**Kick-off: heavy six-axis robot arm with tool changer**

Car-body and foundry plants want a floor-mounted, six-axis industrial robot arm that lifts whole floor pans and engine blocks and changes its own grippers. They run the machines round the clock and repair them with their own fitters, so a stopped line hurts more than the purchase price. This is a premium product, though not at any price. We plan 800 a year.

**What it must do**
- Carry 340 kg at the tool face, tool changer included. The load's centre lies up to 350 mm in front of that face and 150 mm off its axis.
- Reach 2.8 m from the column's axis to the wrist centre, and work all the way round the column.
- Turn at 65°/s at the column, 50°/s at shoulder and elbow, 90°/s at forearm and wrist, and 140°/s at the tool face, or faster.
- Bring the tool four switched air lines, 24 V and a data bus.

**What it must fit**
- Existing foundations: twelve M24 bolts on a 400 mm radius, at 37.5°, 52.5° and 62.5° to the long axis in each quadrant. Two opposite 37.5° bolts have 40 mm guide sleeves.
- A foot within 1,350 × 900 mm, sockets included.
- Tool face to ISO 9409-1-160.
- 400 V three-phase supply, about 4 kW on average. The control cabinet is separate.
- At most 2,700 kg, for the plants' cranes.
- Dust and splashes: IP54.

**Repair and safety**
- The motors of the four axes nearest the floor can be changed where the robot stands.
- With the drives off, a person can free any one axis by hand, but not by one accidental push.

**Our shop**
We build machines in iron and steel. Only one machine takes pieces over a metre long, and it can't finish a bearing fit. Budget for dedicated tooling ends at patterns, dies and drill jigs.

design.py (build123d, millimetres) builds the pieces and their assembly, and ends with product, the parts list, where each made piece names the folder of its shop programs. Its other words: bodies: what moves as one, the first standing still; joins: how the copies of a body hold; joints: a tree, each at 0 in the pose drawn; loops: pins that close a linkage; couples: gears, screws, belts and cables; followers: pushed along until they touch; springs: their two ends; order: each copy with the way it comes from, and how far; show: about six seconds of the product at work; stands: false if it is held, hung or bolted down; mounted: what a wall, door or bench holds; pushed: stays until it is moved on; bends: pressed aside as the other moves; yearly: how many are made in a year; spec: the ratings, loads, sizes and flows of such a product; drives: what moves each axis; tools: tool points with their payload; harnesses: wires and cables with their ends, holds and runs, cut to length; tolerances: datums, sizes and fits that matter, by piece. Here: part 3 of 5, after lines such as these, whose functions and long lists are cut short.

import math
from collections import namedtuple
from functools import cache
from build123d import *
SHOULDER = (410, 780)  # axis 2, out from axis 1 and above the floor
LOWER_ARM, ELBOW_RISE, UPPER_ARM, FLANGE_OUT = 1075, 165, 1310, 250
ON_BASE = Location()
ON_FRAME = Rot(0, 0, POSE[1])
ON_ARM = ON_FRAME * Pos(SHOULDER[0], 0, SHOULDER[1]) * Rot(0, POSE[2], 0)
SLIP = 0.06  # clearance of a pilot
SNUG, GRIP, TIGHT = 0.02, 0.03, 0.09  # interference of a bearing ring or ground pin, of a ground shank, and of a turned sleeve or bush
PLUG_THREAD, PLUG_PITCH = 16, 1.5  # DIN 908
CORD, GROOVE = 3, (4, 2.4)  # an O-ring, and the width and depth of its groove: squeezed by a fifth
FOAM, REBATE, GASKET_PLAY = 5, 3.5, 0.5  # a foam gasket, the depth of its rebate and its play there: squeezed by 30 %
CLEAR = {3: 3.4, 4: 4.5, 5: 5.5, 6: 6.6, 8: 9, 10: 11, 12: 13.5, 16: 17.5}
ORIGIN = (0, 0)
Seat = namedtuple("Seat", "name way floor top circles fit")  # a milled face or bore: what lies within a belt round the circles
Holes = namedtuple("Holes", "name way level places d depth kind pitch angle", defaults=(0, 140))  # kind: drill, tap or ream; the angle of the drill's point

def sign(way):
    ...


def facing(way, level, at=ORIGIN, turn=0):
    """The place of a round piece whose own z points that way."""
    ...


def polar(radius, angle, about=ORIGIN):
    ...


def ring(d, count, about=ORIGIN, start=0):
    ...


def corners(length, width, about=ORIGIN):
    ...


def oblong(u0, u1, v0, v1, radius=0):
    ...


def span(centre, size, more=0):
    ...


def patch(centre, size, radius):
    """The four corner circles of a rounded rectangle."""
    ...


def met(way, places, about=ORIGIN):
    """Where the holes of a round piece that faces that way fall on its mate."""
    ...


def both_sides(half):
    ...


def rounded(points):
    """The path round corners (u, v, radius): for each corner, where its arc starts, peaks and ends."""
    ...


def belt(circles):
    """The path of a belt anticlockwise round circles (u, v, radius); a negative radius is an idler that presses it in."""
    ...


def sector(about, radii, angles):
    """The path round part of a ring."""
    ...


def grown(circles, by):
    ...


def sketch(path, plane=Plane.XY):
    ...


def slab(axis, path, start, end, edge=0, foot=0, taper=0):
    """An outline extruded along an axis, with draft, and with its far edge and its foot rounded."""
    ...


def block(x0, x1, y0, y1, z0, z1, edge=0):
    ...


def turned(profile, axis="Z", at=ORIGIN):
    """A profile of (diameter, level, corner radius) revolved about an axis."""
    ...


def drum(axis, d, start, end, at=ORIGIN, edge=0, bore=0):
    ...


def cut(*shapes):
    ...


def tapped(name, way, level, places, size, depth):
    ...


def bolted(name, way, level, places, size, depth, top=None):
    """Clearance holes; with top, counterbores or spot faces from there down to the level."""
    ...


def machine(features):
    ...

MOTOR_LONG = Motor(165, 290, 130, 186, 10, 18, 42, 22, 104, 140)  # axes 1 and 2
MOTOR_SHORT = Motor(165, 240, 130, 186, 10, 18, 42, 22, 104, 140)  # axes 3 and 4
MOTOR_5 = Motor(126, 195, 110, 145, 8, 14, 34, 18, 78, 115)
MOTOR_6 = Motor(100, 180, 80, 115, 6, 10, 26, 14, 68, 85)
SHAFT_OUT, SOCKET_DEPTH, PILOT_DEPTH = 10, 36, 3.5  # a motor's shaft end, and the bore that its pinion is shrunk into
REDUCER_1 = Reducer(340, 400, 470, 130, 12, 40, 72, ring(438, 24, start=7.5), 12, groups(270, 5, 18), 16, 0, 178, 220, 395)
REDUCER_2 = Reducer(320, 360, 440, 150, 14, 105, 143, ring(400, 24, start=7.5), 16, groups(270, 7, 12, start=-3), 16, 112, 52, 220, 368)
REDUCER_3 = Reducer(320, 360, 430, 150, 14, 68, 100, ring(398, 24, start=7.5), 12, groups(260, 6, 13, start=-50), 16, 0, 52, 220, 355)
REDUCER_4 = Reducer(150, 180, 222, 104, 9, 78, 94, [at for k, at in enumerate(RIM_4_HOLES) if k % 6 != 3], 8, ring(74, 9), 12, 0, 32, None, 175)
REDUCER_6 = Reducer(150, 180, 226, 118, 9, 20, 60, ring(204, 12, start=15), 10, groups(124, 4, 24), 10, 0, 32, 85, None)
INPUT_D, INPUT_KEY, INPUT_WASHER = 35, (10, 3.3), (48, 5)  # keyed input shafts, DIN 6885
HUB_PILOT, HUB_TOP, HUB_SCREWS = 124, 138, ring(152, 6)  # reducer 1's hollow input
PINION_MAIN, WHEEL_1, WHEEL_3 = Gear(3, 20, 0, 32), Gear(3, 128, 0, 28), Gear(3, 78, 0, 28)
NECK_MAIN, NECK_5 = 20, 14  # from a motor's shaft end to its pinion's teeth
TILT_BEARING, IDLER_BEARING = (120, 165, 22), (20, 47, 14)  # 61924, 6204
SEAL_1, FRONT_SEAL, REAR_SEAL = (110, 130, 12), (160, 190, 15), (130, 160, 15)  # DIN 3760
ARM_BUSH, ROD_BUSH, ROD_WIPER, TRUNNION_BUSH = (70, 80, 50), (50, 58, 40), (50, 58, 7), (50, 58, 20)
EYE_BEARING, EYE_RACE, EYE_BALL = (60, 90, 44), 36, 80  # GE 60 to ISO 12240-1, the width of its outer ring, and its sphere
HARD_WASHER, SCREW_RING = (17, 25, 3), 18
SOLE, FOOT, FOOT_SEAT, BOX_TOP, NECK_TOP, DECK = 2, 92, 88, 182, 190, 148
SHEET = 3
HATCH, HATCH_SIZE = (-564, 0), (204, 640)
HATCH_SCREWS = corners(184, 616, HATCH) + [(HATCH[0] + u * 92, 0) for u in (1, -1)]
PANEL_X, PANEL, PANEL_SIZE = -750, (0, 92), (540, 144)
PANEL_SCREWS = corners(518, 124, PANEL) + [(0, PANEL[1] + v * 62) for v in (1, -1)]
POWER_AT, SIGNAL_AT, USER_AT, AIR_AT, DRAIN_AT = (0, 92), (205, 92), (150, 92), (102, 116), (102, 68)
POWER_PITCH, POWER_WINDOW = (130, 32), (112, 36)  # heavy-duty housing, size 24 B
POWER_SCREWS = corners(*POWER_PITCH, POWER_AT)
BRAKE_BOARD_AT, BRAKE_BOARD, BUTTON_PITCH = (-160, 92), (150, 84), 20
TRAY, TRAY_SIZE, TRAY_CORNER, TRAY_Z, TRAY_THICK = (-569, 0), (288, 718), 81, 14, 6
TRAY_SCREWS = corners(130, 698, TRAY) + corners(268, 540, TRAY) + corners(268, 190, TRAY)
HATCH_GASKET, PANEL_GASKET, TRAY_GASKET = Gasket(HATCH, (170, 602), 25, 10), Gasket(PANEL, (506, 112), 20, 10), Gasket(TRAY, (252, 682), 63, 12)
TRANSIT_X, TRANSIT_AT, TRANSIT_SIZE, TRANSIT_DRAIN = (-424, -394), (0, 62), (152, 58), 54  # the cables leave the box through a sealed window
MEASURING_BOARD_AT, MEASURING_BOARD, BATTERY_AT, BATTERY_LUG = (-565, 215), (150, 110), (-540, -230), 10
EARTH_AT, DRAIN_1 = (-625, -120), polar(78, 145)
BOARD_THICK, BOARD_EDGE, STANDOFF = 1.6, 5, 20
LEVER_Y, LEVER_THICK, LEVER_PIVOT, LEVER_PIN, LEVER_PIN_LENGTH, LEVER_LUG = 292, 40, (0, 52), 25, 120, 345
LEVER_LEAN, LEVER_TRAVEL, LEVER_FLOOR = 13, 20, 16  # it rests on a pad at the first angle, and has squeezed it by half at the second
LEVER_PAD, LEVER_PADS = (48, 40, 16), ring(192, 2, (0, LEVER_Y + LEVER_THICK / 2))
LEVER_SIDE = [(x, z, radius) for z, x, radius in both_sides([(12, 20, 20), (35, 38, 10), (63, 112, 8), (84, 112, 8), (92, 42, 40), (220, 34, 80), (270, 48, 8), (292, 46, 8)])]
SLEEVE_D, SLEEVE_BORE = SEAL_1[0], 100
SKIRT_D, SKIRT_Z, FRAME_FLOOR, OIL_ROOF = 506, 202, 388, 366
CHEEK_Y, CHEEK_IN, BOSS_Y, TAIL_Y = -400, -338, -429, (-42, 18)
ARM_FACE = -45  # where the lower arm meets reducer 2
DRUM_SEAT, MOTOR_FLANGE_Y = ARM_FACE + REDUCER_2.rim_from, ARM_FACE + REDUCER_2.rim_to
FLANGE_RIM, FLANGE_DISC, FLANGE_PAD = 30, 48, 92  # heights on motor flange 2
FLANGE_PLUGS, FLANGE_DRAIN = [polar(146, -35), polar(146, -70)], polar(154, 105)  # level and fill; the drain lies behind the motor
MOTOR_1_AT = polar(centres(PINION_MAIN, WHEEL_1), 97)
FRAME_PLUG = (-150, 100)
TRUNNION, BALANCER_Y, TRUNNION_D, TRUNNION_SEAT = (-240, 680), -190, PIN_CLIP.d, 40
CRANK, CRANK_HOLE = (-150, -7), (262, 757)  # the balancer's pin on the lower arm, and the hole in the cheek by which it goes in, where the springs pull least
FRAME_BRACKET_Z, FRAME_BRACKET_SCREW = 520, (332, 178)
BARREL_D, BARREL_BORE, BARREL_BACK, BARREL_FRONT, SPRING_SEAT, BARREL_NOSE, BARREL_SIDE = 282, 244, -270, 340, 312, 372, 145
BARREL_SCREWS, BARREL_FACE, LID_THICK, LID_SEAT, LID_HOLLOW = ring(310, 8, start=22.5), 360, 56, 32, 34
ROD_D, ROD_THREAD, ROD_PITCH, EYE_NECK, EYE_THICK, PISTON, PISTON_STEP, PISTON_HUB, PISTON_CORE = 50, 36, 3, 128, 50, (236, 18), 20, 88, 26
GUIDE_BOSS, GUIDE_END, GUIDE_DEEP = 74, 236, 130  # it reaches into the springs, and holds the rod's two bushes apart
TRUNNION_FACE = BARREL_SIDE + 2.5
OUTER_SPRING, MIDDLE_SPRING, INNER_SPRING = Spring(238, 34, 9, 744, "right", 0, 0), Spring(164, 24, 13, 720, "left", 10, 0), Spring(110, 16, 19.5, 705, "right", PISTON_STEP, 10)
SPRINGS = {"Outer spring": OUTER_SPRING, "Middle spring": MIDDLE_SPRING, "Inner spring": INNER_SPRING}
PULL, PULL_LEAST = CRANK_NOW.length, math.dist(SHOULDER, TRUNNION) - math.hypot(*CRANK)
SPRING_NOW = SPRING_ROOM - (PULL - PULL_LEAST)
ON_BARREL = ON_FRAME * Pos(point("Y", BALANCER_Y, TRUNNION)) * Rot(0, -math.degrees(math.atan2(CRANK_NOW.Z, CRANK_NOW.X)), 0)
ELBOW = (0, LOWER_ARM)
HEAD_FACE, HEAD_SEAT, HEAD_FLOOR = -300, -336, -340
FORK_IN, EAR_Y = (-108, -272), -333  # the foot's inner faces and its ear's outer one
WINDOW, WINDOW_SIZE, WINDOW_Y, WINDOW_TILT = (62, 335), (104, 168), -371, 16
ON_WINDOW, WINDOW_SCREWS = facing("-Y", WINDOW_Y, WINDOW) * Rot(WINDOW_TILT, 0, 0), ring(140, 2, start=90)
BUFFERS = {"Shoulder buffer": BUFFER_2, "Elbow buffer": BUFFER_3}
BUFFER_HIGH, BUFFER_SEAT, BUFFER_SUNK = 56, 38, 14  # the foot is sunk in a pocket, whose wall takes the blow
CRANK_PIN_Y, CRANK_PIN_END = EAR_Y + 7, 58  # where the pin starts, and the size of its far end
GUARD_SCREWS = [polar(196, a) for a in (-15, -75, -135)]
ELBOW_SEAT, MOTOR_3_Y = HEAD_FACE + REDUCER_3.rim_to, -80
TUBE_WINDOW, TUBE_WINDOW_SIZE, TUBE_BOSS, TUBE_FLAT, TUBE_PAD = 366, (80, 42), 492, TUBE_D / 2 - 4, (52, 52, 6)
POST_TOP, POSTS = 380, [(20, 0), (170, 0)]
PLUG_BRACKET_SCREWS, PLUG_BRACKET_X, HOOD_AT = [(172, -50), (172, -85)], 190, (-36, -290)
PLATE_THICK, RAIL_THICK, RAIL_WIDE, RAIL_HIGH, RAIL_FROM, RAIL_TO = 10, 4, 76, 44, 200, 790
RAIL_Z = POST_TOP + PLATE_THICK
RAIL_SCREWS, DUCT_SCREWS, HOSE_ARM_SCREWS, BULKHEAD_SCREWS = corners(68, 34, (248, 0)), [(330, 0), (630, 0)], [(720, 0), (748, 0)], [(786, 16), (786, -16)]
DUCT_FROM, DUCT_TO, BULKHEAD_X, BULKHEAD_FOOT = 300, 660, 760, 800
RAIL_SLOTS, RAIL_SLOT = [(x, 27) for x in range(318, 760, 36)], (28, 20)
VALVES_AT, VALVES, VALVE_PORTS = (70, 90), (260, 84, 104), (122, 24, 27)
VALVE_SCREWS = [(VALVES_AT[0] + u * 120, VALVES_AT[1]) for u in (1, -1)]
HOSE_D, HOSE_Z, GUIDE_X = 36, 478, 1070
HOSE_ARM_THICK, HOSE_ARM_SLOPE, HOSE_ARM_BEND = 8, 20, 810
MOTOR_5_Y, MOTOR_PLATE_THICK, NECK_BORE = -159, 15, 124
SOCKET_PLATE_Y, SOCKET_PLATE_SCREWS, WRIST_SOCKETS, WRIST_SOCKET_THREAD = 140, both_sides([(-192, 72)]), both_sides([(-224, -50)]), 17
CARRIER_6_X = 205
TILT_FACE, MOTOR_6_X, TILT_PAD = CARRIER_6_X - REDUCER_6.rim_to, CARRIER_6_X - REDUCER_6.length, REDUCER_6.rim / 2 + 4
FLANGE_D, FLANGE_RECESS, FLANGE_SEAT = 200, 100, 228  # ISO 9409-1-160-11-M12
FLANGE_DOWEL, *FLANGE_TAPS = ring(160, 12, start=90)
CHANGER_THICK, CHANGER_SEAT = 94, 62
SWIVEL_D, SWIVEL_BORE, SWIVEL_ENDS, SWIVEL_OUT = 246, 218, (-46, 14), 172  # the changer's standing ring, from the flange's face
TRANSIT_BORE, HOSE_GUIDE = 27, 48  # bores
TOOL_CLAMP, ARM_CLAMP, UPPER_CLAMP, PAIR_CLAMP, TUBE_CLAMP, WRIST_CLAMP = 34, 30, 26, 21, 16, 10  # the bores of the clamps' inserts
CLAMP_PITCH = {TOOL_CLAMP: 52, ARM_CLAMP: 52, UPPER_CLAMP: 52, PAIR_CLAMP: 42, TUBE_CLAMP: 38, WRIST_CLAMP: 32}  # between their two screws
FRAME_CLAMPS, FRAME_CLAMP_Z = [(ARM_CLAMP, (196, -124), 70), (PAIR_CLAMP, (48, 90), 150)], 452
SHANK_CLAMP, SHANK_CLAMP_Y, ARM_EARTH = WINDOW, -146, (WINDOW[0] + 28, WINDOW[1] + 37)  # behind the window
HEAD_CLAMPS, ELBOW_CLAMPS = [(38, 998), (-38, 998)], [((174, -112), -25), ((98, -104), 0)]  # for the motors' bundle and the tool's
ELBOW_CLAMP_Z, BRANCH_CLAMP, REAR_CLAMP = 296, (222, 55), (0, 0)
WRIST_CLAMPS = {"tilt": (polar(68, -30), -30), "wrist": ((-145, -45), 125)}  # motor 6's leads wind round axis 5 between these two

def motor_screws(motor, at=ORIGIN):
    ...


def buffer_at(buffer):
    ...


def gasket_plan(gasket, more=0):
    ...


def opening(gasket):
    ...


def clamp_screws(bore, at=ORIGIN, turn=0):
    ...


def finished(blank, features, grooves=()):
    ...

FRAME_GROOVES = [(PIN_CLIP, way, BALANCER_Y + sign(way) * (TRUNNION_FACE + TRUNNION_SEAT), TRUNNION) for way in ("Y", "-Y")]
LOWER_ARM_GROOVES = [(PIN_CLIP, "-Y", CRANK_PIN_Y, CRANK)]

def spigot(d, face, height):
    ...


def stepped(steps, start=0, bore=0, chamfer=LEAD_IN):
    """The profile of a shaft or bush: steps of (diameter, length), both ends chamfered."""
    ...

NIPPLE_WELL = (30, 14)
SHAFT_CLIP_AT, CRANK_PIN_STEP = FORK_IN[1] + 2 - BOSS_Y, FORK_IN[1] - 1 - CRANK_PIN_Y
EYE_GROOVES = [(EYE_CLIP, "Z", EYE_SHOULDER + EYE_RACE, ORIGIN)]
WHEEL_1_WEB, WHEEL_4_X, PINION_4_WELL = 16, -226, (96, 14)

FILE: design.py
# ================================================================ sheet pieces: they lie on z = 0
Flat = namedtuple("Flat", "thick outline holes windows drilled", defaults=((), ()))  # holes: (diameter, places)
Bend = namedtuple("Bend", "leg angle")  # a straight leg, then a bend up by that angle


def board_screws(size, at=ORIGIN):
    return corners(size[0] - 2 * BOARD_EDGE, size[1] - 2 * BOARD_EDGE, at) + [(at[0], at[1] + v * (size[1] / 2 - BOARD_EDGE)) for v in (1, -1)]


STANDOFF_HOLE, SOCKET_HOLE, BUTTON_HOLE, GLAND_HOLE = 4.2, 25, 12, 40
BUTTONS = [(BUTTON_PITCH * (k - 3), 22) for k in range(7)]  # one for each brake, and one that must be held with it
BATTERY_PITCH = 108
BATTERY_SCREWS = ring(BATTERY_PITCH, 2, BATTERY_AT, 90)
HATCH_FLAT = Flat(SHEET, oblong(*span(HATCH, HATCH_SIZE), 10), [(CLEAR[6], HATCH_SCREWS)])
PANEL_FLAT = Flat(SHEET, oblong(*span(PANEL, PANEL_SIZE), 6), [(CLEAR[6], PANEL_SCREWS), (CLEAR[4], POWER_SCREWS), (SOCKET_HOLE + 0.3, [SIGNAL_AT, USER_AT, AIR_AT, DRAIN_AT]), (BUTTON_HOLE + 0.2, met("-X", BUTTONS, BRAKE_BOARD_AT))], [oblong(*span(POWER_AT, POWER_WINDOW), 3)],
                  [Holes("standoffs", "Z", SHEET, board_screws(BRAKE_BOARD, BRAKE_BOARD_AT), STANDOFF_HOLE, 5, "drill")])
TRAY_BACK, TRAY_FRONT, _, TRAY_SIDE = span(TRAY, TRAY_SIZE)
TONGUE = (-20, 70)  # carries the harness to axis 1
TRAY_FLAT = Flat(TRAY_THICK, both_sides([(*TONGUE, 50), (TRAY_FRONT, TONGUE[1], 15), (TRAY_FRONT, TRAY_SIDE, TRAY_CORNER), (TRAY_BACK, TRAY_SIDE, TRAY_CORNER)]), [(CLEAR[6], TRAY_SCREWS)], [],
                 [tapped("battery and earth", "Z", TRAY_THICK, [*BATTERY_SCREWS, EARTH_AT], 6, TRAY_THICK + 3),
                  Holes("standoffs", "Z", TRAY_THICK, board_screws(MEASURING_BOARD, MEASURING_BOARD_AT), STANDOFF_HOLE, TRAY_THICK + 1, "drill")])
WINDOW_FLAT = Flat(SHEET, oblong(*span(ORIGIN, WINDOW_SIZE, -2), 34), [(CLEAR[6], WINDOW_SCREWS)])
GUARD_FLAT = Flat(SHEET, [(210, -16, 4), *((*polar(213, a), 190) for a in range(-20, -141, -20)), (*polar(210, -153), 4), (-84, -84, 20), (-74, -16, 4)], [(CLEAR[6] + 1, GUARD_SCREWS)])
TUBE_PAD_FLAT = Flat(TUBE_PAD[2], oblong(*span(ORIGIN, TUBE_PAD), 10), [(CLEAR[8], [ORIGIN])])
SOCKET_PLATE_FLAT = Flat(SHEET, both_sides([(-181, 82, 6), (-242, 82, 6), (-242, 32, 6), (-202, 32, 10)]), [(CLEAR[6], SOCKET_PLATE_SCREWS), (WRIST_SOCKET_THREAD + 0.2, WRIST_SOCKETS)])
SWIVEL_PIN, SWIVEL_PIN_AT = 16, (-146, 0)
FORK_FLAT = Flat(4, both_sides([(-92, 14, 60), (-84, 44, 4), (-116, 44, 10), (-168, 22, 8)]), [(CLEAR[10], REDUCER_6.rim_places[5:7])], [oblong(*span(SWIVEL_PIN_AT, (SWIVEL_PIN + 6, SWIVEL_PIN + 0.3)), 4)])
LEVER_CUTS = [Holes("pivot", "Z", LEVER_THICK, [LEVER_PIVOT], LEVER_PIN + 0.25, LEVER_THICK + 1, "drill")]
VALVE_PLATE_FLAT = Flat(PLATE_THICK, [(-70, -40, 8), (296, -40, 8), (296, 70, 8), (230, 140, 8), (-70, 140, 8)], [(CLEAR[12], POSTS)], [], [tapped("rail and valves", "Z", PLATE_THICK, RAIL_SCREWS + VALVE_SCREWS, 8, PLATE_THICK + 3),
                         tapped("clamp screws", "Z", PLATE_THICK, clamp_screws(ARM_CLAMP, BRANCH_CLAMP), 6, PLATE_THICK + 3)])


def plate(flat):
    with BuildPart() as body:
        extrude(sketch(rounded(flat.outline)), flat.thick, dir=(0, 0, 1))
        for window in flat.windows:
            extrude(sketch(rounded(window)), flat.thick, dir=(0, 0, 1), mode=Mode.SUBTRACT)
        for d, places in flat.holes:
            with Locations(*places):
                Hole(d / 2)
        machine(flat.drilled)
    return body.part

def folded(thick, bends, last, start=ORIGIN, heading=0):
    """The section of a bent strip; every bend has an inner radius of one thickness."""
    at, under, over = Vector(*start), [], []
    under.append((at,) * 3)
    over.append((at + Vector(*polar(thick, heading + 90)),) * 3)
    for leg, angle in bends:
        at += Vector(*polar(leg, heading))
        radius = 2 * thick if angle > 0 else -thick
        centre = at + Vector(*polar(radius, heading + 90))
        for side, r in ((under, radius), (over, radius - thick)):
            side.append(tuple(centre + Vector(*polar(r, heading - 90 + angle * f)) for f in (0, 0.5, 1)))
        at, heading = under[-1][2], heading + angle
    at += Vector(*polar(last, heading))
    return [*under, (at,) * 3, (at + Vector(*polar(thick, heading + 90)),) * 3, *(arc[::-1] for arc in reversed(over))]


def make_base_cover():
    return plate(HATCH_FLAT)


def make_connector_plate():
    return plate(PANEL_FLAT)


def make_bottom_plate():
    return plate(TRAY_FLAT)


def make_window_cover():
    return plate(WINDOW_FLAT)


def make_cable_guard():
    return plate(GUARD_FLAT)


def make_tube_pad():
    return plate(TUBE_PAD_FLAT)


def make_wrist_socket_plate():
    return plate(SOCKET_PLATE_FLAT)


def make_swivel_fork():
    return plate(FORK_FLAT)


def gasket(size):  # drawn as thick as it is before the plate squeezes it
    with BuildPart() as body:
        extrude(sketch(belt(gasket_plan(size, -GASKET_PLAY))), FOAM, dir=(0, 0, 1))
        extrude(sketch(opening(size)), FOAM, dir=(0, 0, 1), mode=Mode.SUBTRACT)
    return body.part


def make_cover_gasket():
    return gasket(HATCH_GASKET)


def make_connector_gasket():
    return gasket(PANEL_GASKET)


def make_bottom_gasket():
    return gasket(TRAY_GASKET)


def make_valve_plate():
    return plate(VALVE_PLATE_FLAT)


def make_stop_lever():
    return finished(slab("Z", rounded(LEVER_SIDE), 0, LEVER_THICK), LEVER_CUTS)


RAIL_BENDS, RAIL_SIDE = [Bend(RAIL_HIGH - 2 * RAIL_THICK, 90), Bend(RAIL_WIDE - 4 * RAIL_THICK, 90)], RAIL_HIGH - 2 * RAIL_THICK
RAIL_HOLES = RAIL_SCREWS + DUCT_SCREWS + HOSE_ARM_SCREWS


def make_hose_rail():
    slots = [Seat("slot", "Y", RAIL_WIDE / 2 - 2 * RAIL_THICK, RAIL_WIDE, patch(at, RAIL_SLOT, 4), False) for at in RAIL_SLOTS]
    return finished(slab("X", folded(RAIL_THICK, RAIL_BENDS, RAIL_SIDE, (-RAIL_WIDE / 2, RAIL_HIGH), -90), RAIL_FROM, RAIL_TO), bolted("screws", "Z", RAIL_THICK, RAIL_HOLES, 8, 6) + slots)


HOSE_ARM_FROM, HOSE_ARM_WIDE, HOSE_ARM_TIP = 708, 56, 148
HOSE_ARM_BENDS = [Bend(HOSE_ARM_BEND - HOSE_ARM_FROM, HOSE_ARM_SLOPE), Bend(130, -HOSE_ARM_SLOPE)]
HOSE_ARM_SECTION = folded(HOSE_ARM_THICK, HOSE_ARM_BENDS, HOSE_ARM_TIP, (HOSE_ARM_FROM, 0))
HOSE_ARM_TOP = HOSE_ARM_SECTION[4][0].Y
HOSE_ARM_CUTS = [tapped("screws", "Z", HOSE_ARM_THICK, HOSE_ARM_SCREWS + BULKHEAD_SCREWS, 8, HOSE_ARM_THICK + 3), *bolted("guide screw", "Z", HOSE_ARM_TOP, [(GUIDE_X, 0)], 8, HOSE_ARM_THICK + 2)]


def make_hose_arm():
    return finished(slab("Y", HOSE_ARM_SECTION, -HOSE_ARM_WIDE / 2, HOSE_ARM_WIDE / 2), HOSE_ARM_CUTS)


BULKHEAD_WIDE, BULKHEAD_HIGH, GLAND_Z = 62, 112, HOSE_Z - RAIL_Z - RAIL_THICK - HOSE_ARM_THICK
BULKHEAD_BENDS, BULKHEAD_LEG = [Bend(BULKHEAD_HIGH - 2 * RAIL_THICK, 90)], BULKHEAD_FOOT - BULKHEAD_X - 2 * RAIL_THICK


def make_hose_bulkhead():
    section = folded(RAIL_THICK, BULKHEAD_BENDS, BULKHEAD_LEG, (BULKHEAD_X, BULKHEAD_HIGH), -90)
    return finished(slab("Y", section, -BULKHEAD_WIDE / 2, BULKHEAD_WIDE / 2), [*bolted("screws", "Z", RAIL_THICK, BULKHEAD_SCREWS, 8, 6), Holes("gland", "-X", BULKHEAD_X, [(0, GLAND_Z)], GLAND_HOLE + 0.4, 6, "drill")])


PLUG_BRACKET_THICK, PLUG_BRACKET_BENDS, PLUG_BRACKET_WIDE, PLUG_BRACKET_ENDS, PLUG_BRACKET_FOOT = 4, [Bend(26, 90)], 76, (-36, -372), (PLUG_BRACKET_X - 34, MOTOR_3_Y)
HOOD_SCREWS = [(HOOD_AT[0], HOOD_AT[1] + v * 48) for v in (1, -1)]
PLUG_BRACKET_CUTS = [*bolted("screws", "Y", MOTOR_3_Y + PLUG_BRACKET_THICK, PLUG_BRACKET_SCREWS, 8, 6), *bolted("socket screws", "X", PLUG_BRACKET_X, HOOD_SCREWS, 4, 6)]


def make_plug_bracket():
    return finished(slab("Z", folded(PLUG_BRACKET_THICK, PLUG_BRACKET_BENDS, PLUG_BRACKET_WIDE, PLUG_BRACKET_FOOT), *PLUG_BRACKET_ENDS), [*PLUG_BRACKET_CUTS, Holes("gland", "X", PLUG_BRACKET_X, [HOOD_AT], SOCKET_HOLE + 1, 6, "drill")])


FRAME_BRACKET_BENDS, FRAME_BRACKET_LEG, FRAME_BRACKET_SIDES = [Bend(30, -90)], 100, (144, 202)
FRAME_BRACKET_TIP = (242, FRAME_BRACKET_Z - SHEET - FRAME_BRACKET_BENDS[0].leg)


def make_frame_bracket():
    return finished(slab("Y", folded(SHEET, FRAME_BRACKET_BENDS, FRAME_BRACKET_LEG, FRAME_BRACKET_TIP, 90), *FRAME_BRACKET_SIDES), bolted("screw", "Z", FRAME_BRACKET_Z + SHEET, [FRAME_BRACKET_SCREW], 10, 5))


def board(size):
    return plate(Flat(BOARD_THICK, oblong(*span(ORIGIN, size)), [(3.2, board_screws(size))]))


def make_measuring_board():
    return board(MEASURING_BOARD)


def make_brake_release_board():
    return board(BRAKE_BOARD)


def spring_length(spring):
    return SPRING_NOW - spring.plate - spring.seat


def coil(spring):
    return drum("Z", spring.outside, 0, spring_length(spring), bore=spring.outside - 2 * spring.wire)


def make_outer_spring():
    return coil(OUTER_SPRING)


def make_middle_spring():  # wound to the other hand, so that its neighbours can't mesh with it
    return coil(MIDDLE_SPRING)


def make_inner_spring():
    return coil(INNER_SPRING)


# ================================================================ bought pieces
def octagon(flats, radius):
    return rounded([(*polar(flats / 2 / math.cos(math.pi / 8), 22.5 + 45 * k), radius) for k in range(8)])


Plug = namedtuple("Plug", "piece kind d length")
POWER_PLUG, SMALL_PLUG, RESOLVER_PLUG = Plug("Motor plug", "M23 8", 28, 64), Plug("Wrist motor plug", "M17 7", 21, 52), Plug("Resolver plug", "M12 8", 15, 40)


def sockets(motor):
    """A motor's plugs and their places: one for power and brake, one for resolver and thermistor."""
    if motor is MOTOR_5:
        return [(plug, facing("Z", motor.length, (30, y))) for plug, y in ((SMALL_PLUG, 15), (RESOLVER_PLUG, -17))]
    if motor is MOTOR_6:
        return [(plug, facing("X", motor.square / 2, (0, MOTOR_6_X + z))) for plug, z in ((SMALL_PLUG, -9), (RESOLVER_PLUG, 13))]
    return [(plug, facing("X", motor.square / 2 - 2, (y, motor.length - 42))) for plug, y in ((POWER_PLUG, -14), (RESOLVER_PLUG, 19))]


def make_motor(motor):
    """Housing and stator: the flange's face on z = 0, the shaft toward -z, the sockets on +x or on the end."""
    top, inside = motor.length, motor.rotor + 2
    with BuildPart() as body:
        add(slab("Z", rounded(oblong(*span(ORIGIN, (motor.square,) * 2), 0.16 * motor.square)), 0, motor.flange))
        add([slab("Z", octagon(motor.square - 4, 8), motor.flange, top - 24), slab("Z", octagon(motor.square - 8, 8), top - 24, top - 22), slab("Z", octagon(motor.square - 2, 12), top - 22, top, edge=8), drum("Z", motor.pilot - SLIP, 0, -PILOT_DEPTH)])
        add([block(*span(ORIGIN, size), motor.flange, top - 62, 1.5) for size in ((motor.square, 0.28 * motor.square), (0.28 * motor.square, motor.square))])
        if motor.square > MOTOR_5.square:  # rating plates, on the end cover and on its side
            add([block(-30, 30, -42, 42, top - 1, top + 1), block(-22, 22, -motor.square / 2, 4 - motor.square / 2, top - 56, top - 28)])
        cut(turned([(0, -5), (motor.shaft + 0.1, -5), (motor.shaft + 0.1, 22), (inside, 22), (inside, top - 84), (motor.shaft + 0.1, top - 84), (motor.shaft + 0.1, top - 72), (inside, top - 72), (inside, top - 44), (56, top - 44), (56, top - 14), (0, top - 14)]))
        cut(face_groove(motor.ring), *(drum("Z", motor.screw if motor is MOTOR_5 else CLEAR[motor.screw] + 0.5, -1, motor.flange + 1, at) for at in motor_screws(motor)))
        cut(*(place * drum("Z", plug.d - 5, -8, 1) for plug, place in sockets(motor)))
        for at in ring(0.78 * motor.square, 4, start=45 if motor.square > MOTOR_5.square else 67.5):  # the end cover's sunk screws
            cut(drum("Z", 10, top - 4, top + 1, at, bore=8), drum("Z", 4, top - 3, top + 1, at))
    return body.part


def make_rotor(motor):
    top = motor.length
    return turned([(motor.socket, -SHAFT_OUT), (motor.shaft, -SHAFT_OUT), (motor.shaft, 23), (motor.rotor, 23), (motor.rotor, top - 85), (motor.shaft, top - 85), (motor.shaft, top - 45), (16, top - 45), (16, top - 18), (0, top - 18), (0, SOCKET_DEPTH - SHAFT_OUT), (motor.socket, SOCKET_DEPTH - SHAFT_OUT)])


def make_brake(motor):
    return drum("Z", motor.rotor + 2, -72, -46, bore=motor.shaft + 1)


def make_resolver():
    return drum("Z", 56, -40, -14, bore=17)


def make_plug(plug):
    _, _, d, length = plug
    return turned([(0, -8), (d - 5, -8), (d - 5, 0), (d, 0), (d, 0.3 * length, 1), (d - 3, 0.34 * length), (d - 3, 0.8 * length), (d - 6, length, 1.5), (0, length)])


WRIST_PAIRS, SOCKET_BACK, SOCKET_MOUTH = {"motor": SMALL_PLUG, "sensor": RESOLVER_PLUG}, -30, 12


def make_wrist_socket(plug):
    return turned([(0, SOCKET_BACK), (plug.d - 4, SOCKET_BACK, 1.5), (plug.d, -4), (23, -4), (23, 0), (WRIST_SOCKET_THREAD, 0), (WRIST_SOCKET_THREAD, SOCKET_MOUTH), (0, SOCKET_MOUTH)])


RING_SUNK = GROOVE[1] - CORD / 2  # an O-ring's middle below the face


def face_groove(bore, level=0):
    return drum("Z", bore + CORD + GROOVE[0], level - GROOVE[1], level + GROOVE[1], bore=bore + CORD - GROOVE[0])


def seal_level(reducer):
    """Reducer 2 seals on its rim's face, against the motor flange; the others in their pilots."""
    return reducer.rim_to - RING_SUNK if reducer is REDUCER_2 else reducer.rim_from - 12 if reducer.through or reducer is REDUCER_4 else reducer.rim_to + 12


def carried_motor(reducer):
    return MOTOR_SHORT if reducer is REDUCER_4 else MOTOR_6 if reducer is REDUCER_6 else None


def make_reducer_case(reducer):
    """Pin ring with the outer races of its main bearings; the fourth and the sixth carry their motors."""
    body_d, bore, top, motor = reducer.body - SLIP, reducer.carrier + 0.1, reducer.length, carried_motor(reducer)
    end = [(motor.pilot, top), (motor.pilot, top - 20), (bore, top - 20)] if motor else [(bore, top)]
    with BuildPart() as body:
        add(turned([(bore, reducer.case_from), (body_d - 2, reducer.case_from), (body_d, reducer.case_from + 1), (body_d, reducer.rim_from), (reducer.rim, reducer.rim_from, 1), (reducer.rim, reducer.rim_to, 1), (body_d, reducer.rim_to), (body_d, top - 1), (body_d - 2, top), *end,
                    (bore, 52), (bore - 8, 52), (bore - 8, 40), (bore, 40)]))
        cut(*(drum("Z", CLEAR[reducer.screw], reducer.rim_from - 1, reducer.rim_to + 1, at) for at in reducer.rim_places))
        if reducer is REDUCER_4:
            add([drum("Z", 26, reducer.rim_to - 1, top, at) for at in motor_screws(motor)])
        if motor:
            cut(*(drum("Z", motor.screw, top - 18, top + 1, at) for at in motor_screws(motor)))
        if reducer is REDUCER_2:
            cut(face_groove(reducer.case_ring, reducer.rim_to))
        elif reducer.case_ring:
            cut(drum("Z", reducer.body + 2, seal_level(reducer) - GROOVE[0] / 2, seal_level(reducer) + GROOVE[0] / 2, bore=reducer.body - 2 * GROOVE[1]))
    return body.part


def collar(d, play=0):
    """The race by which a reducer keeps its input shaft."""
    return [(d, 16 - play), (d + 8, 16 - play), (d + 8, 28 + play), (d, 28 + play)]


def make_reducer_carrier(reducer):
    d, top = reducer.carrier - SLIP, reducer.length - (22 if carried_motor(reducer) else 0)
    with BuildPart() as body:
        add(turned([(reducer.bore, 0), (d - 2, 0), (d, 1), (d, 39.9), (d - 8, 39.9), (d - 8, 52.1), (d, 52.1), (d, top), (reducer.bore, top), *collar(reducer.bore, 0.1)[::-1]]))
        if reducer.carrier_ring:
            cut(face_groove(reducer.carrier_ring))
        if reducer.through:
            machine(bolted("screws", "Z", reducer.through, reducer.carrier_places, reducer.carrier_screw, reducer.through + 1, top + 1))
        else:
            cut(*(drum("Z", reducer.carrier_screw, -1, 34, at) for at in reducer.carrier_places))
    return body.part


def make_centre_gear():  # reducer 1's hollow input
    with BuildPart() as body:
        add(turned([(SLEEVE_D + 4, 6), (REDUCER_1.bore - 0.1, 6), *collar(REDUCER_1.bore - 0.1), (REDUCER_1.bore - 0.1, HUB_TOP), *spigot(HUB_PILOT, HUB_TOP, 10), (SLEEVE_D + 4, HUB_TOP + 10)]))
        cut(*(drum("Z", 10, HUB_TOP - 24, HUB_TOP + 1, at) for at in HUB_SCREWS))
    return body.part


INPUT_3, INPUT_5 = 160, 79  # levels of the shoulders on the input shafts


def make_input_shaft(reducer, shoulder, gear):
    top = shoulder + gear.width - 1
    with BuildPart() as body:
        add(turned([(0, 10), (reducer.bore - 0.1, 10), *collar(reducer.bore - 0.1), (reducer.bore - 0.1, shoulder), *spigot(INPUT_D, shoulder, gear.width - 1), (10, top), (10, top - 34), (0, top - 34)]))
        add(block(12, INPUT_D / 2 + 3, -INPUT_KEY[0] / 2 + 0.04, INPUT_KEY[0] / 2 - 0.04, shoulder, top - 1))
    return body.part


def make_input_gear(reducer, motor, length):  # on the motor's shaft
    return turned(stepped([(reducer.bore - 0.2, 30), (motor.socket + 8, length - 30), (motor.socket + GRIP, SOCKET_DEPTH - 1)], -SHAFT_OUT - length))


def make_o_ring(bore):
    with BuildPart() as body:
        Torus((bore + CORD) / 2, CORD / 2)
    return body.part


def make_washer(size):
    bore, outside, thick = size
    return drum("Z", outside, 0, thick, bore=bore + 0.1)


def make_circlip(clip):
    bore, outside = sorted((clip.groove, clip.edge))
    with BuildPart() as body:
        add(drum("Z", outside, 0, clip.width - 0.1, bore=bore))
        cut(block(0, outside, -1.5, 1.5, -1, 3))
    return body.part


def make_grease_nipple():  # cone head to DIN 71412
    with BuildPart() as body:
        with BuildSketch():
            RegularPolygon(7, 6, major_radius=False)
        extrude(amount=4)
        add(turned([(3, -12), (12, -12), (12, 1), (7, 5), (4.5, 8), (6.5, 10, 1), (4.5, 12.5), (0, 12.5), (0, 2), (3, 2)]))
    return body.part


def make_race(size, inner):
    """The inner ring of a bearing, or its outer ring with the rollers. The floating bearing's balls are drawn in their groove."""
    bore, outside, width = size
    land, lip = bore + 0.35 * (outside - bore), bore + 0.7 * (outside - bore)
    groove = [(land - deep, width / 2 + z) for deep, z in ((0, -6), (6, -3), (6, 3), (0, 6))] * (size is TILT_BEARING)
    if inner:
        return turned([(bore, 0, 0.5), (land, 0), *groove, (land, width), (bore, width, 0.5)])
    return turned([(land + 0.1, 1.5), (lip, 1.5), (lip, 0), (outside, 0, 0.5), (outside, width, 0.5), (lip, width), (lip, width - 1.5), (land + 0.1, width - 1.5), *((d + 0.1, z) for d, z in reversed(groove))])


def make_spherical_race(inner):
    bore, outside, width = EYE_BEARING
    with BuildPart() as body:
        add(drum("Z", outside, -width / 2, width / 2, bore=bore) if inner else drum("Z", outside, -EYE_RACE / 2, EYE_RACE / 2))
        Sphere(EYE_BALL / 2 + (0 if inner else 0.05), mode=Mode.INTERSECT if inner else Mode.SUBTRACT)
    return body.part


def make_lined_bush(size):
    return turned(stepped([size[1:]], bore=size[0], chamfer=0.5))


def make_rod_wiper():
    bore, outside, width = ROD_WIPER
    return turned([(bore + 2, 0), (outside, 0), (outside, width), (bore + 4, width), (bore + 1, width + 3), (bore - 0.2, width + 3), (bore + 2, width - 2)])


def make_lip_seal(size):
    bore, outside, width = size
    return turned([(bore + 3, 0), (outside, 0), (outside, width), (outside - 4, width), (outside - 4, 2.5), (bore + 7, 2.5), (bore + 5, width - 2), (bore - 0.2, width - 3), (bore - 0.2, width - 5)])


@cache
def make_screw(size, length):  # ISO 4762
    head, key = {3: (5.5, 2.5), 4: (7, 3), 6: (10, 5), 8: (13, 6), 10: (16, 8), 12: (18, 10), 16: (24, 14)}[size]
    with BuildPart() as body:
        add(turned([(0, -length), (size - 1.2, -length), (size, 0.6 - length), (size, 0), (head, 0), (head, 0.9 * size), (0.88 * head, size), (0, size)]))
        with BuildSketch(Plane.XY.offset(size)):
            RegularPolygon(key / 2, 6, major_radius=False)
        extrude(amount=-0.55 * size, mode=Mode.SUBTRACT)
    return body.part


def make_oil_plug():  # DIN 908
    with BuildPart() as body:
        add(turned([(0, -12), (PLUG_THREAD, -12), (PLUG_THREAD, 0), (21, 0), (21, 3, 0.5), (0, 3)]))
        with BuildSketch(Plane.XY.offset(3)):
            RegularPolygon(4, 6, major_radius=False)
        extrude(amount=-7, mode=Mode.SUBTRACT)
    return body.part


def make_dowel(d, length):
    return turned(stepped([(d, length)], chamfer=d / 10))


def make_lever_pin():
    with BuildPart() as body:
        add(make_dowel(LEVER_PIN, LEVER_PIN_LENGTH))
        cut(drum("Z", 16, -1, 24))
    return body.part


def make_lever_pad():
    return slab("Z", rounded(oblong(*span(ORIGIN, LEVER_PAD), 4)), 0, LEVER_PAD[2])


def clamp_height(bore):
    return 54 if bore > WRIST_CLAMP else 24


def make_clamp(bore):  # DIN 3015 block; the bundle runs along y
    with BuildPart() as body:
        add(block(-CLAMP_PITCH[bore] / 2 - 8, CLAMP_PITCH[bore] / 2 + 8, -15, 15, 0, clamp_height(bore), 2))
        cut(drum("Y", bore, -16, 16, (0, clamp_height(bore) / 2)), *(drum("Z", CLEAR[6], -1, 60, at) for at in clamp_screws(bore)))
    return body.part


GUIDE_HEIGHT = 47


def make_hose_guide():
    with BuildPart() as body:
        add([turned([(HOSE_GUIDE, -16, 4), (HOSE_GUIDE + 18, -16, 3), (HOSE_GUIDE + 18, 16, 3), (HOSE_GUIDE, 16, 4)], "X", (0, GUIDE_HEIGHT)), block(-12, 12, -18, 18, 0, 23, 2)])
        cut(drum("Z", 8, -1, 19))
    return body.part


def make_buffer(buffer):
    arc = sector((0, buffer.radius), (buffer.radius - buffer.wide / 2, buffer.radius + buffer.wide / 2), (-90 - buffer.sweep / 2, buffer.sweep / 2 - 90))
    with BuildPart() as body:
        add([slab("Z", rounded(oblong(*span(ORIGIN, buffer.foot), 8)), 0, BUFFER_SEAT), slab("Z", arc, BUFFER_SUNK + 2, BUFFER_HIGH, edge=3)])
        machine(bolted("screws", "Z", BUFFER_SEAT, ring(buffer.pitch, 2), 12, BUFFER_SEAT + 1, BUFFER_HIGH + 1))
    return body.part


def make_standoff():
    return drum("Z", STANDOFF_HOLE, 0, STANDOFF, bore=3)


def make_battery():
    with BuildPart() as body:
        add([block(-18, 18, -38, 38, 0, 36, 4), block(-10, 10, -62, 62, 0, BATTERY_LUG)])
        cut(*(drum("Z", CLEAR[6], -1, BATTERY_LUG + 1, at) for at in ring(BATTERY_PITCH, 2, start=90)))
    return body.part


def make_power_socket():
    with BuildPart() as body:
        add([block(-70, 70, -22, 22, 0, 10, 2), block(-60, 60, -21, 21, 5, 30, 3), block(-52, 52, -17, 17, -14, 5)])
        cut(block(-54, 54, -17, 17, 14, 31), *(drum("Z", 4, -1, 11, at) for at in corners(*POWER_PITCH)))
    return body.part


def make_round_socket():
    return turned([(0, -16), (SOCKET_HOLE, -16), (SOCKET_HOLE, 0), (34, 0), (34, 4), (26, 4), (26, 22), (20, 22), (20, 8), (0, 8)])


def make_bulkhead_union():
    return turned([(5, -16), (SOCKET_HOLE, -16), (SOCKET_HOLE, 0), (32, 0), (32, 5), (20, 5), (20, 24), (10, 24), (10, 6), (5, 6)])


def make_drain_coupling():
    return turned([(7, -16), (SOCKET_HOLE, -16), (SOCKET_HOLE, 0), (32, 0), (32, 5), (16, 5), (16, 18), (13, 20), (16, 22), (14, 28), (0, 28), (0, 20), (7, 20)])


def make_drain_elbow():  # the hose leaves toward -x
    with BuildPart() as body:
        add([turned([(0, -12), (PLUG_THREAD, -12), (PLUG_THREAD, 0), (21, 0), (21, 38, 4), (0, 38)]), drum("X", 17, 0, -26, (0, 26), 1)])
        cut(drum("Z", 8, -13, 31), drum("X", 7, 0, -27, (0, 26)))
    return body.part


def make_lock_nut(thread, flats, thick=4):
    with BuildPart() as body:
        with BuildSketch():
            RegularPolygon(flats / 2, 6, major_radius=False)
            Circle(thread / 2, mode=Mode.SUBTRACT)
        extrude(amount=thick)
    return body.part


def make_release_button():  # its cap lies below its collar, and its pins are soldered into the board
    return turned([(0, -STANDOFF), (10, -STANDOFF), (10, -12), (BUTTON_HOLE, -12), (BUTTON_HOLE, 0), (17.5, 0), (17.5, 7, 1), (13, 7), (13, 2), (11, 2), (11, 5.5, 1), (0, 5.5)])


def make_cable_transit():
    with BuildPart() as body:
        add(slab("X", belt(grown(patch(TRANSIT_AT, TRANSIT_SIZE, 14), 1)), *TRANSIT_X, edge=2, foot=2))
        cut(drum("X", TRANSIT_BORE, -430, -390, TRANSIT_AT), drum("X", 10, -430, -390, (TRANSIT_DRAIN, TRANSIT_AT[1])))
    return body.part


def make_hose_gland():
    return turned([(HOSE_D, -14), (GLAND_HOLE, -14), (GLAND_HOLE, 0), (56, 0), (56, 10, 2), (50, 12), (50, 24), (54, 26), (52, 48, 4), (HOSE_D, 48)])


HOOD_HIGH, HOOD_BACK = 96, 28


def make_user_connector():
    with BuildPart() as body:
        add([block(-22, 22, -56, 56, 0, 10, 2), slab("X", rounded([(-41, 5), (41, 5), (41, 44, 6), (22, 76, 6), (-22, 76, 6), (-41, 44, 6)]), -21, 21, edge=3, foot=3), drum("Z", 30, 70, HOOD_HIGH, edge=4), drum("Z", SOCKET_HOLE, 1, -HOOD_BACK, edge=4)])
        cut(*(drum("Z", 4, -1, 11, at) for at in ring(96, 2, start=90)))
    return body.part


def make_valve_block():
    length, width, height = VALVES
    with BuildPart() as body:
        add([block(-length / 2, length / 2, -width / 2, width / 2, 0, 10, 2), block(-108, 108, -width / 2 + 1, width / 2 - 1, 5, 42, 3), block(-106, -62, -38, 38, 30, height, 5)])
        add([block(x, x + 23, -39, 39, 30, 84, 2) for x in range(-56, 90, 27)] + [block(x + 2, x + 21, -36, -8, 80, height - 4, 3) for x in range(-56, 90, 27)] + [drum("Z", 22, height - 5, height + 26, (-84, y), 3) for y in (-20, 20)])
        add([drum("X", 20, 100, VALVE_PORTS[0], (v * VALVE_PORTS[1], VALVE_PORTS[2]), 2) for v in (1, -1)])
        cut(*(drum("Z", CLEAR[8], -1, 11, at) for at in ring(240, 2)))
    return body.part


DUCT_Z, DUCT_BORE = 42, 22


def make_hose_carrier():
    """A ribbed duct that holds the tool's lines in the rail, with a strain relief in each end."""
    with BuildPart() as body:
        add([block(DUCT_FROM, DUCT_TO, -26, 26, 0, 61), *(block(x, x + 34, -29, 29, 5, 64, 2) for x in range(DUCT_FROM + 3, DUCT_TO - 30, 40))])
        cut(block(DUCT_FROM + 20, DUCT_TO - 20, -23, 23, 22, 58), drum("X", DUCT_BORE, DUCT_FROM - 1, DUCT_TO + 1, (0, DUCT_Z)), *(drum("Z", 8, -1, 19, at) for at in DUCT_SCREWS))
    return body.part


HOSE_PORT, HOSE_HOLDER_Y, SWIVEL_PORTS_Y = (-148, -18), 56, -64
AIR_PORTS, AIR_FITTING, SIGNAL_PORT = [(x, HOSE_PORT[1] + v * 16) for x in (-164, -149) for v in (-1, 0, 1)], (11, 16), (-132, HOSE_PORT[1])


def make_tool_changer():
    """The robot side of a tool changer with its signal and air modules, and the rotor of its swivel, whose channels and slip ring aren't drawn."""
    top, (back, front) = CHANGER_THICK, SWIVEL_ENDS
    with BuildPart() as body:
        add(turned([(0, 0), (FLANGE_D + 0.1, 0), (FLANGE_D + 0.1, -8), (FLANGE_D + 2, -10), (FLANGE_D + 2, back - 3), (226, back - 3), (226, back - 0.1), (SWIVEL_BORE - 0.1, back - 0.1), (SWIVEL_BORE - 0.1, front + 0.1), (226, front + 0.1),
                    (226, top - 20, 2), (214, top - 18), (214, top, 2), (116, top, 1), (112, top - 14), (84, top - 14), (80, top - 2, 2), (44, top - 2), (44, top - 22), (0, top - 22)]))
        add([block(-140, -100, -44, 44, 24, 72, 4), block(100, 134, -52, 52, 20, top - 4, 4), block(-40, 40, -160, -100, 20, 72, 4), block(-48, 48, 100, 128, 22, top - 8, 4)])
        add([drum("Z", 20, 66, top + 8, (u, -140), 3) for u in (-22, 22)] + [turned([(0, -40), (24, -40), (24, -76, 2), (18, -78), (18, -98), (13, -100), (13, -112, 2), (0, -112)], "Y", (118, z)) for z in (38, 68)])  # couplings
        for at in ((x, z) for x in (-30, 0, 30) for z in (40, 68)):  # plugged air ports
            cut(drum("Y", 15, 126, 129, at, bore=12), drum("Y", 6, 124, 129, at))
        machine(bolted("screws", "Z", CHANGER_SEAT, FLANGE_TAPS[::2], 12, CHANGER_SEAT + 1, top + 1))
        cut(drum("Z", 12.1, -1, 30, FLANGE_DOWEL))
    return body.part


def make_swivel_housing():
    """The ring that stands still while axis 6 turns: the hose's holder, the block with the ports, and the pin that lies in the fork."""
    back, front = SWIVEL_ENDS
    with BuildPart() as body:
        add(turned([(0, back), (SWIVEL_D, back, 2), (SWIVEL_D, front, 2), (0, front)]))
        add([block(-SWIVEL_OUT, -90, HOSE_HOLDER_Y - 15, HOSE_HOLDER_Y + 15, back + 3, front - 6, 3), block(-SWIVEL_OUT, -70, SWIVEL_PORTS_Y - 30, SWIVEL_PORTS_Y, back + 3, front - 6, 3)])
        add([block(-158, -115, -14, 14, back - 6, back + 6, 2), drum("Z", SWIVEL_PIN, back, CARRIER_6_X - REDUCER_6.rim_from - FLANGE_OUT - 1, SWIVEL_PIN_AT, 1)])
        cut(drum("Z", SWIVEL_BORE, back - 1, front + 1), drum("Y", HOSE_D, 30, 80, HOSE_PORT))
        add([drum("Y", AIR_FITTING[0], SWIVEL_PORTS_Y, SWIVEL_PORTS_Y + AIR_FITTING[1], at, 1, bore=4) for at in AIR_PORTS])  # push-in fittings
    return body.part


# ================================================================ where every copy stands
Copy = namedtuple("Copy", "name body place")
COPIES, SETS = {}, {}


def fit(tag, piece, body, *places):
    """Enters copies of a piece, on a body, under a tag by which joins and the order name them."""
    for place in places:
        copy = Copy(f"{piece}-{len(COPIES.setdefault(piece, [])) + 1}", body, place)
        COPIES[piece].append(copy)
        SETS.setdefault(tag, []).append(copy)


def screws(tag, size, length, body, frame, way, level, spots):
    fit(tag, f"Screw M{size}x{length}", body, *(frame * facing(way, level, at) for at in spots))


def places(piece):
    return [copy.place for copy in COPIES[piece]]


def names(*tags):
    return [copy.name for tag in tags for copy in SETS[tag]]


def one(tag):
    return SETS[tag][0].name


def place_of(tag):
    return SETS[tag][0].place


def spot(frame, x=0, y=0, z=0):
    return list((frame * Pos(x, y, z)).position)


def toward(frame, x=0, y=0, z=0):
    return list(((frame * Pos(x, y, z)).position - frame.position).normalized())


def meshed(gear, at, tooth, mate, mate_at):
    """The angle of a tooth of the mate, if the gear has one at that angle."""
    line = math.degrees(math.atan2(mate_at[1] - at[1], mate_at[0] - at[0]))
    return line + 180 + (180 - (tooth - line) * gear.teeth) / mate.teeth


MOTORS = {1: ("Column", MOTOR_LONG), 2: ("Shoulder", MOTOR_LONG), 3: ("Elbow", MOTOR_SHORT), 4: ("Elbow", MOTOR_SHORT), 5: ("Wrist", MOTOR_5), 6: ("Flange", MOTOR_6)}


def fit_motor(axis, body, place, screw_length=30):
    kind, motor = MOTORS[axis]
    for piece, on, level in (("motor", body, 0), ("motor rotor", f"rotor {axis}", 0), ("motor brake", body, motor.length), ("motor resolver", body, motor.length)):
        fit(f"motor {axis}", f"{kind} {piece}", on, place * Pos(0, 0, level))
    fit(f"motor {axis} ring", f"O-ring {motor.ring}", body, place * Pos(0, 0, RING_SUNK))
    for plug, socket in sockets(motor):
        fit(f"plug {axis}", plug.piece, body, place * socket)
    way, level = ("-Z", -MOTOR_PLATE_THICK) if motor is MOTOR_5 else ("Z", motor.flange)
    screws(f"motor {axis} screws", motor.screw, screw_length, body, place, way, level, motor_screws(motor))


def fit_reducer(axis, reducer, case_body, case_place, carrier_body, carrier_place, input_body, input_place):
    for piece, body, place in (("case", case_body, case_place), ("carrier", carrier_body, carrier_place), ("input", input_body, input_place)):
        fit(f"reducer {axis}", f"Reducer {axis} {piece}", body, place)
    if reducer.carrier_ring:
        fit(f"reducer {axis} ring", f"O-ring {reducer.carrier_ring}", carrier_body, carrier_place * Pos(0, 0, RING_SUNK))
    if reducer.case_ring:
        fit(f"reducer {axis} ring", f"O-ring {reducer.case_ring}", case_body, case_place * Pos(0, 0, seal_level(reducer)))


def fit_bearing(tag, piece, shaft_body, housing_body, place):
    fit(tag, piece + " inner ring", shaft_body, place)
    fit(tag, piece + " outer ring", housing_body, place)


def fit_clamp(tag, bore, body, place, length=70):
    fit(tag, f"Cable clamp {bore}", body, place)
    screws(tag + " screws", 6, length, body, place, "Z", clamp_height(bore), clamp_screws(bore))


def fit_wrist_clamp(name, body, frame, level):
    where, turn = WRIST_CLAMPS[name]
    fit_clamp(name + " clamp", WRIST_CLAMP, body, frame * facing("Y", level, where, 180 - turn), 35)


def fit_board(tag, piece, size, place, sheet_level, way):
    fit(tag, piece, "base", place)
    fit(tag + " standoffs", "Standoff", "base", *(place * facing(way, sheet_level, at) for at in board_screws(size)))
    screws(tag + " screws", 3, 8, "base", place, way, BOARD_THICK if way == "Z" else 0, board_screws(size))


def fit_keyed_wheel(axis, gear, place):
    fit(f"wheel {axis}", f"Axis {axis} gear", f"input {axis}", place)
    fit(f"cap {axis}", "End cap", f"input {axis}", place * Pos(0, 0, gear.width))
    screws(f"cap {axis} screw", 10, 30, f"input {axis}", place, "Z", gear.width + INPUT_WASHER[1], [ORIGIN])


def fit_dowels(tag, body, frame, way, level, spots, piece="Cover dowel"):
    fit(tag, piece, body, *(frame * facing(way, level - sign(way) * 10, at) for at in spots))


def fit_clips(tag, piece, body, frame, grooves):
    fit(tag, piece, body, *(frame * facing(*where) for _, *where in grooves))

def fit_base():
    at, outside = ON_BASE, PANEL_X - SHEET
    fit("base", "Base", "base", at)
    fit("hatch", "Base cover", "base", Pos(0, 0, BOX_TOP))
    screws("hatch screws", 6, 16, "base", at, "Z", BOX_TOP + SHEET, HATCH_SCREWS)
    fit("tray", "Bottom plate", "base", Pos(0, 0, TRAY_Z - TRAY_FLAT.thick))
    screws("tray screws", 6, 16, "base", at, "-Z", TRAY_Z - TRAY_FLAT.thick, TRAY_SCREWS)
    fit_board("measuring board", "Measuring board", MEASURING_BOARD, facing("Z", TRAY_Z - TRAY_FLAT.thick + STANDOFF, MEASURING_BOARD_AT), -STANDOFF, "Z")
    fit("battery", "Backup battery", "base", facing("Z", TRAY_Z, BATTERY_AT))
    screws("battery screws", 6, 16, "base", at, "Z", TRAY_Z + BATTERY_LUG, BATTERY_SCREWS)
    screws("earth screw", 6, 8, "base", at, "Z", TRAY_Z + 2, [EARTH_AT])  # its head stands on the ring terminal and on a toothed washer that isn't drawn
    fit("drain elbow", "Drain elbow", "base", facing("-Z", DECK, DRAIN_1))
    fit("transit", "Cable transit", "base", at)
    for tag, piece, way, level in (("hatch gasket", "Cover gasket", "Z", BOX_TOP - FOAM), ("tray gasket", "Bottom gasket", "Z", TRAY_Z), ("panel gasket", "Connector gasket", "X", PANEL_X)):
        fit(tag, piece, "base", facing(way, level))
    fit("panel", "Connector plate", "base", facing("X", outside))
    screws("panel screws", 6, 16, "base", at, "-X", outside, PANEL_SCREWS)
    fit_board("brake board", "Brake release board", BRAKE_BOARD, facing("-X", outside + STANDOFF + BOARD_THICK, BRAKE_BOARD_AT), STANDOFF + BOARD_THICK, "-Z")
    for tag, piece, way, level in (("buttons", "Release button", "-X", outside), ("button nuts", "Button nut", "X", PANEL_X)):
        fit(tag, piece, "base", *(facing(way, level, where) for where in met("-X", BUTTONS, BRAKE_BOARD_AT)))
    fit("power socket", "Power socket", "base", facing("-X", outside, POWER_AT))
    screws("power socket screws", 4, 12, "base", at, "X", PANEL_X, POWER_SCREWS)
    fit("sockets", "Signal socket", "base", facing("-X", outside, SIGNAL_AT), facing("-X", outside, USER_AT))
    fit("sockets", "Bulkhead union", "base", facing("-X", outside, AIR_AT))
    fit("sockets", "Drain coupling", "base", facing("-X", outside, DRAIN_AT))
    fit("socket nuts", "Socket nut", "base", *(facing("X", PANEL_X, where) for where in (SIGNAL_AT, USER_AT, AIR_AT, DRAIN_AT)))
    fit("lever", "Stop lever", "stop lever", facing("-Y", LEVER_Y + LEVER_THICK, LEVER_PIVOT, -LEVER_LEAN) * Pos(*LEVER_PIVOT).inverse())
    fit("lever pads", "Lever pad", "base", *(facing("Z", LEVER_FLOOR, where) for where in LEVER_PADS))
    fit("lever pin", "Lever pin", "base", facing("-Y", 392, LEVER_PIVOT))
    fit("sleeve", "Cable sleeve", "base", at)
    screws("carrier 1 screws", 16, 70, "base", at, "-Z", DECK, REDUCER_1.carrier_places)


def fit_frame():
    at, seat_1, hub = ON_FRAME, Pos(0, 0, NECK_TOP), NECK_TOP + HUB_TOP
    fit("frame", "Frame", "frame", at)
    fit_reducer(1, REDUCER_1, "frame", at * seat_1, "base", seat_1, "input 1", at * seat_1)
    screws("case 1 screws", 12, 55, "frame", at, "-Z", NECK_TOP + REDUCER_1.rim_from, REDUCER_1.rim_places)
    fit("wheel 1", "Axis 1 gear", "input 1", at * Pos(0, 0, hub))
    screws("wheel 1 screws", 10, 35, "input 1", at, "Z", hub + WHEEL_1_WEB, HUB_SCREWS)
    fit("seal 1", "Sleeve seal", "frame", at * facing("-Z", OIL_ROOF + SEAL_1[2]))
    fit_motor(1, "frame", at * facing("Z", FRAME_FLOOR, MOTOR_1_AT))
    fit("pinion 1", "Main pinion", "rotor 1", at * facing("Z", FRAME_FLOOR - SHAFT_OUT - NECK_MAIN - PINION_MAIN.width, MOTOR_1_AT, meshed(WHEEL_1, ORIGIN, 0, PINION_MAIN, MOTOR_1_AT)))
    fit("frame plug", "Oil plug", "frame", at * facing("Z", FRAME_FLOOR, FRAME_PLUG))
    fit("frame bracket", "Frame bracket", "frame", at)
    screws("frame bracket screw", 10, 30, "frame", at, "Z", FRAME_BRACKET_Z + SHEET, [FRAME_BRACKET_SCREW])
    flange = at * facing("Y", MOTOR_FLANGE_Y, SHOULDER)
    fit_reducer(2, REDUCER_2, "frame", at * facing("Y", ARM_FACE, SHOULDER), "lower arm", ON_ARM * facing("Y", ARM_FACE), "rotor 2", flange * Pos(0, 0, FLANGE_PAD))
    fit("motor flange", "Motor flange", "frame", flange)
    screws("case 2 screws", 16, 100, "frame", flange, "Z", FLANGE_RIM, REDUCER_2.rim_places)
    fit("flange plugs", "Oil plug", "frame", *(flange * facing("Z", FLANGE_DISC, where) for where in (*FLANGE_PLUGS, FLANGE_DRAIN)))
    fit_motor(2, "frame", flange * facing("Z", FLANGE_PAD, turn=180))
    fit("support shaft", "Support shaft", "frame", at * facing("Y", BOSS_Y, SHOULDER))
    fit("trunnions", "Trunnion", "frame", *(at * facing(way, BALANCER_Y - sign(way) * (TRUNNION_FACE + TRUNNION_SEAT), TRUNNION) for way in ("Y", "-Y")))
    fit("nipple", "Grease nipple", "frame", place_of("support shaft") * facing("-Z", NIPPLE_WELL[1]))
    fit("shaft clip", "Shaft circlip", "frame", place_of("support shaft") * Pos(0, 0, SHAFT_CLIP_AT))
    fit_clips("trunnion clips", "Pin circlip", "frame", at, FRAME_GROOVES)
    for tag, (bore, where, turn) in zip(("frame clamp", "motor clamp"), FRAME_CLAMPS):
        fit_clamp(tag, bore, "frame", at * facing("Z", FRAME_CLAMP_Z, where, turn - 180))


def fit_balancer():
    at = ON_BARREL
    seat_, eye = at * facing("X", SPRING_SEAT - SPRING_NOW), at * facing("-Y", EYE_THICK / 2, (PULL, 0))
    fit("barrel", "Balancer barrel", "balancer", at)
    fit("lid", "Balancer lid", "balancer", at * facing("-X", BARREL_BACK))
    screws("lid screws", 12, 50, "balancer", at, "-X", BARREL_BACK - LID_SEAT, BARREL_SCREWS)
    fit("lid plug", "Oil plug", "balancer", at * facing("-X", BARREL_BACK - LID_THICK))
    fit("rod bushes", "Rod bush", "balancer", *(at * facing("X", BARREL_NOSE - deep) for deep in (GUIDE_DEEP, ROD_BUSH[2] + ROD_WIPER[2])))
    fit("wiper", "Rod wiper", "balancer", at * facing("X", BARREL_NOSE - ROD_WIPER[2]))
    fit("trunnion bushes", "Trunnion bush", "balancer", *(at * facing(way, sign(way) * (TRUNNION_FACE - 0.5 - TRUNNION_BUSH[2])) for way in ("Y", "-Y")))
    for piece, spring in SPRINGS.items():
        fit("springs", piece, "balancer", seat_ * Pos(0, 0, spring.plate))
    fit("spring guide", "Spring guide", "balancer rod", seat_)
    fit("rod", "Balancer rod", "balancer rod", seat_)
    fit("spring plate", "Spring plate", "balancer rod", seat_)
    fit("eye", "Rod eye", "balancer rod", eye)
    fit_bearing("eye bearing", "Eye bearing", "lower arm", "balancer rod", eye * Pos(0, 0, EYE_THICK / 2))
    fit_clips("eye clip", "Eye circlip", "balancer rod", eye, EYE_GROOVES)


def fit_lower_arm():
    at, body = ON_ARM, "lower arm"
    fit("lower arm", "Lower arm", body, at)
    for tag, piece, level in (("washers", "Hardened washer", REDUCER_2.through), ("screw rings", f"O-ring {SCREW_RING}", -RING_SUNK)):
        fit(tag, piece, body, *(at * facing("Y", ARM_FACE + level, where) for where in met("Y", REDUCER_2.carrier_places)))
    screws("carrier 2 screws", 16, 140, body, at, "Y", ARM_FACE + REDUCER_2.through + HARD_WASHER[2], met("Y", REDUCER_2.carrier_places))
    screws("carrier 3 screws", 16, 60, body, at, "-Y", HEAD_SEAT, met("Y", REDUCER_3.carrier_places, ELBOW))
    fit("arm plugs", "Oil plug", body, at * facing("-Y", FORK_IN[0]), at * facing("-Y", HEAD_FLOOR + 10, ELBOW))
    fit("arm bush", "Arm bush", body, at * facing("Y", EAR_Y + 5))
    fit("crank pin", "Crank pin", body, at * facing("Y", CRANK_PIN_Y, CRANK))
    fit_clips("crank clip", "Pin circlip", body, at, LOWER_ARM_GROOVES)
    fit("spacers", "Pin spacer", body, *(at * facing(way, BALANCER_Y + sign(way) * (EYE_BEARING[2] / 2 + 0.5), CRANK) for way in ("Y", "-Y")))
    fit("guard", "Cable guard", body, at * facing("-Y", FORK_IN[0]))
    screws("guard screws", 6, 16, body, at, "-Y", FORK_IN[0] - SHEET, GUARD_SCREWS)
    fit("window", "Window cover", body, at * ON_WINDOW)
    screws("window screws", 6, 16, body, at * ON_WINDOW, "Z", SHEET, WINDOW_SCREWS)
    for piece, buffer in BUFFERS.items():
        fit("buffers", piece, body, at * facing("Y", buffer.level - BUFFER_SUNK, buffer_at(buffer), 90 - buffer.angle))
        screws("buffer screws", 12, 60, body, places(piece)[0], "Z", BUFFER_SEAT, ring(buffer.pitch, 2))
    fit_clamp("shank clamp", ARM_CLAMP, body, at * facing("-Y", SHANK_CLAMP_Y, SHANK_CLAMP))
    screws("arm earth screw", 6, 16, body, at, "-Y", SHANK_CLAMP_Y - 2, [ARM_EARTH])
    for tag, bore, where in zip(("head clamp", "tool head clamp"), (UPPER_CLAMP, TOOL_CLAMP), HEAD_CLAMPS):
        fit_clamp(tag, bore, body, at * facing("-Y", HEAD_FLOOR, where))
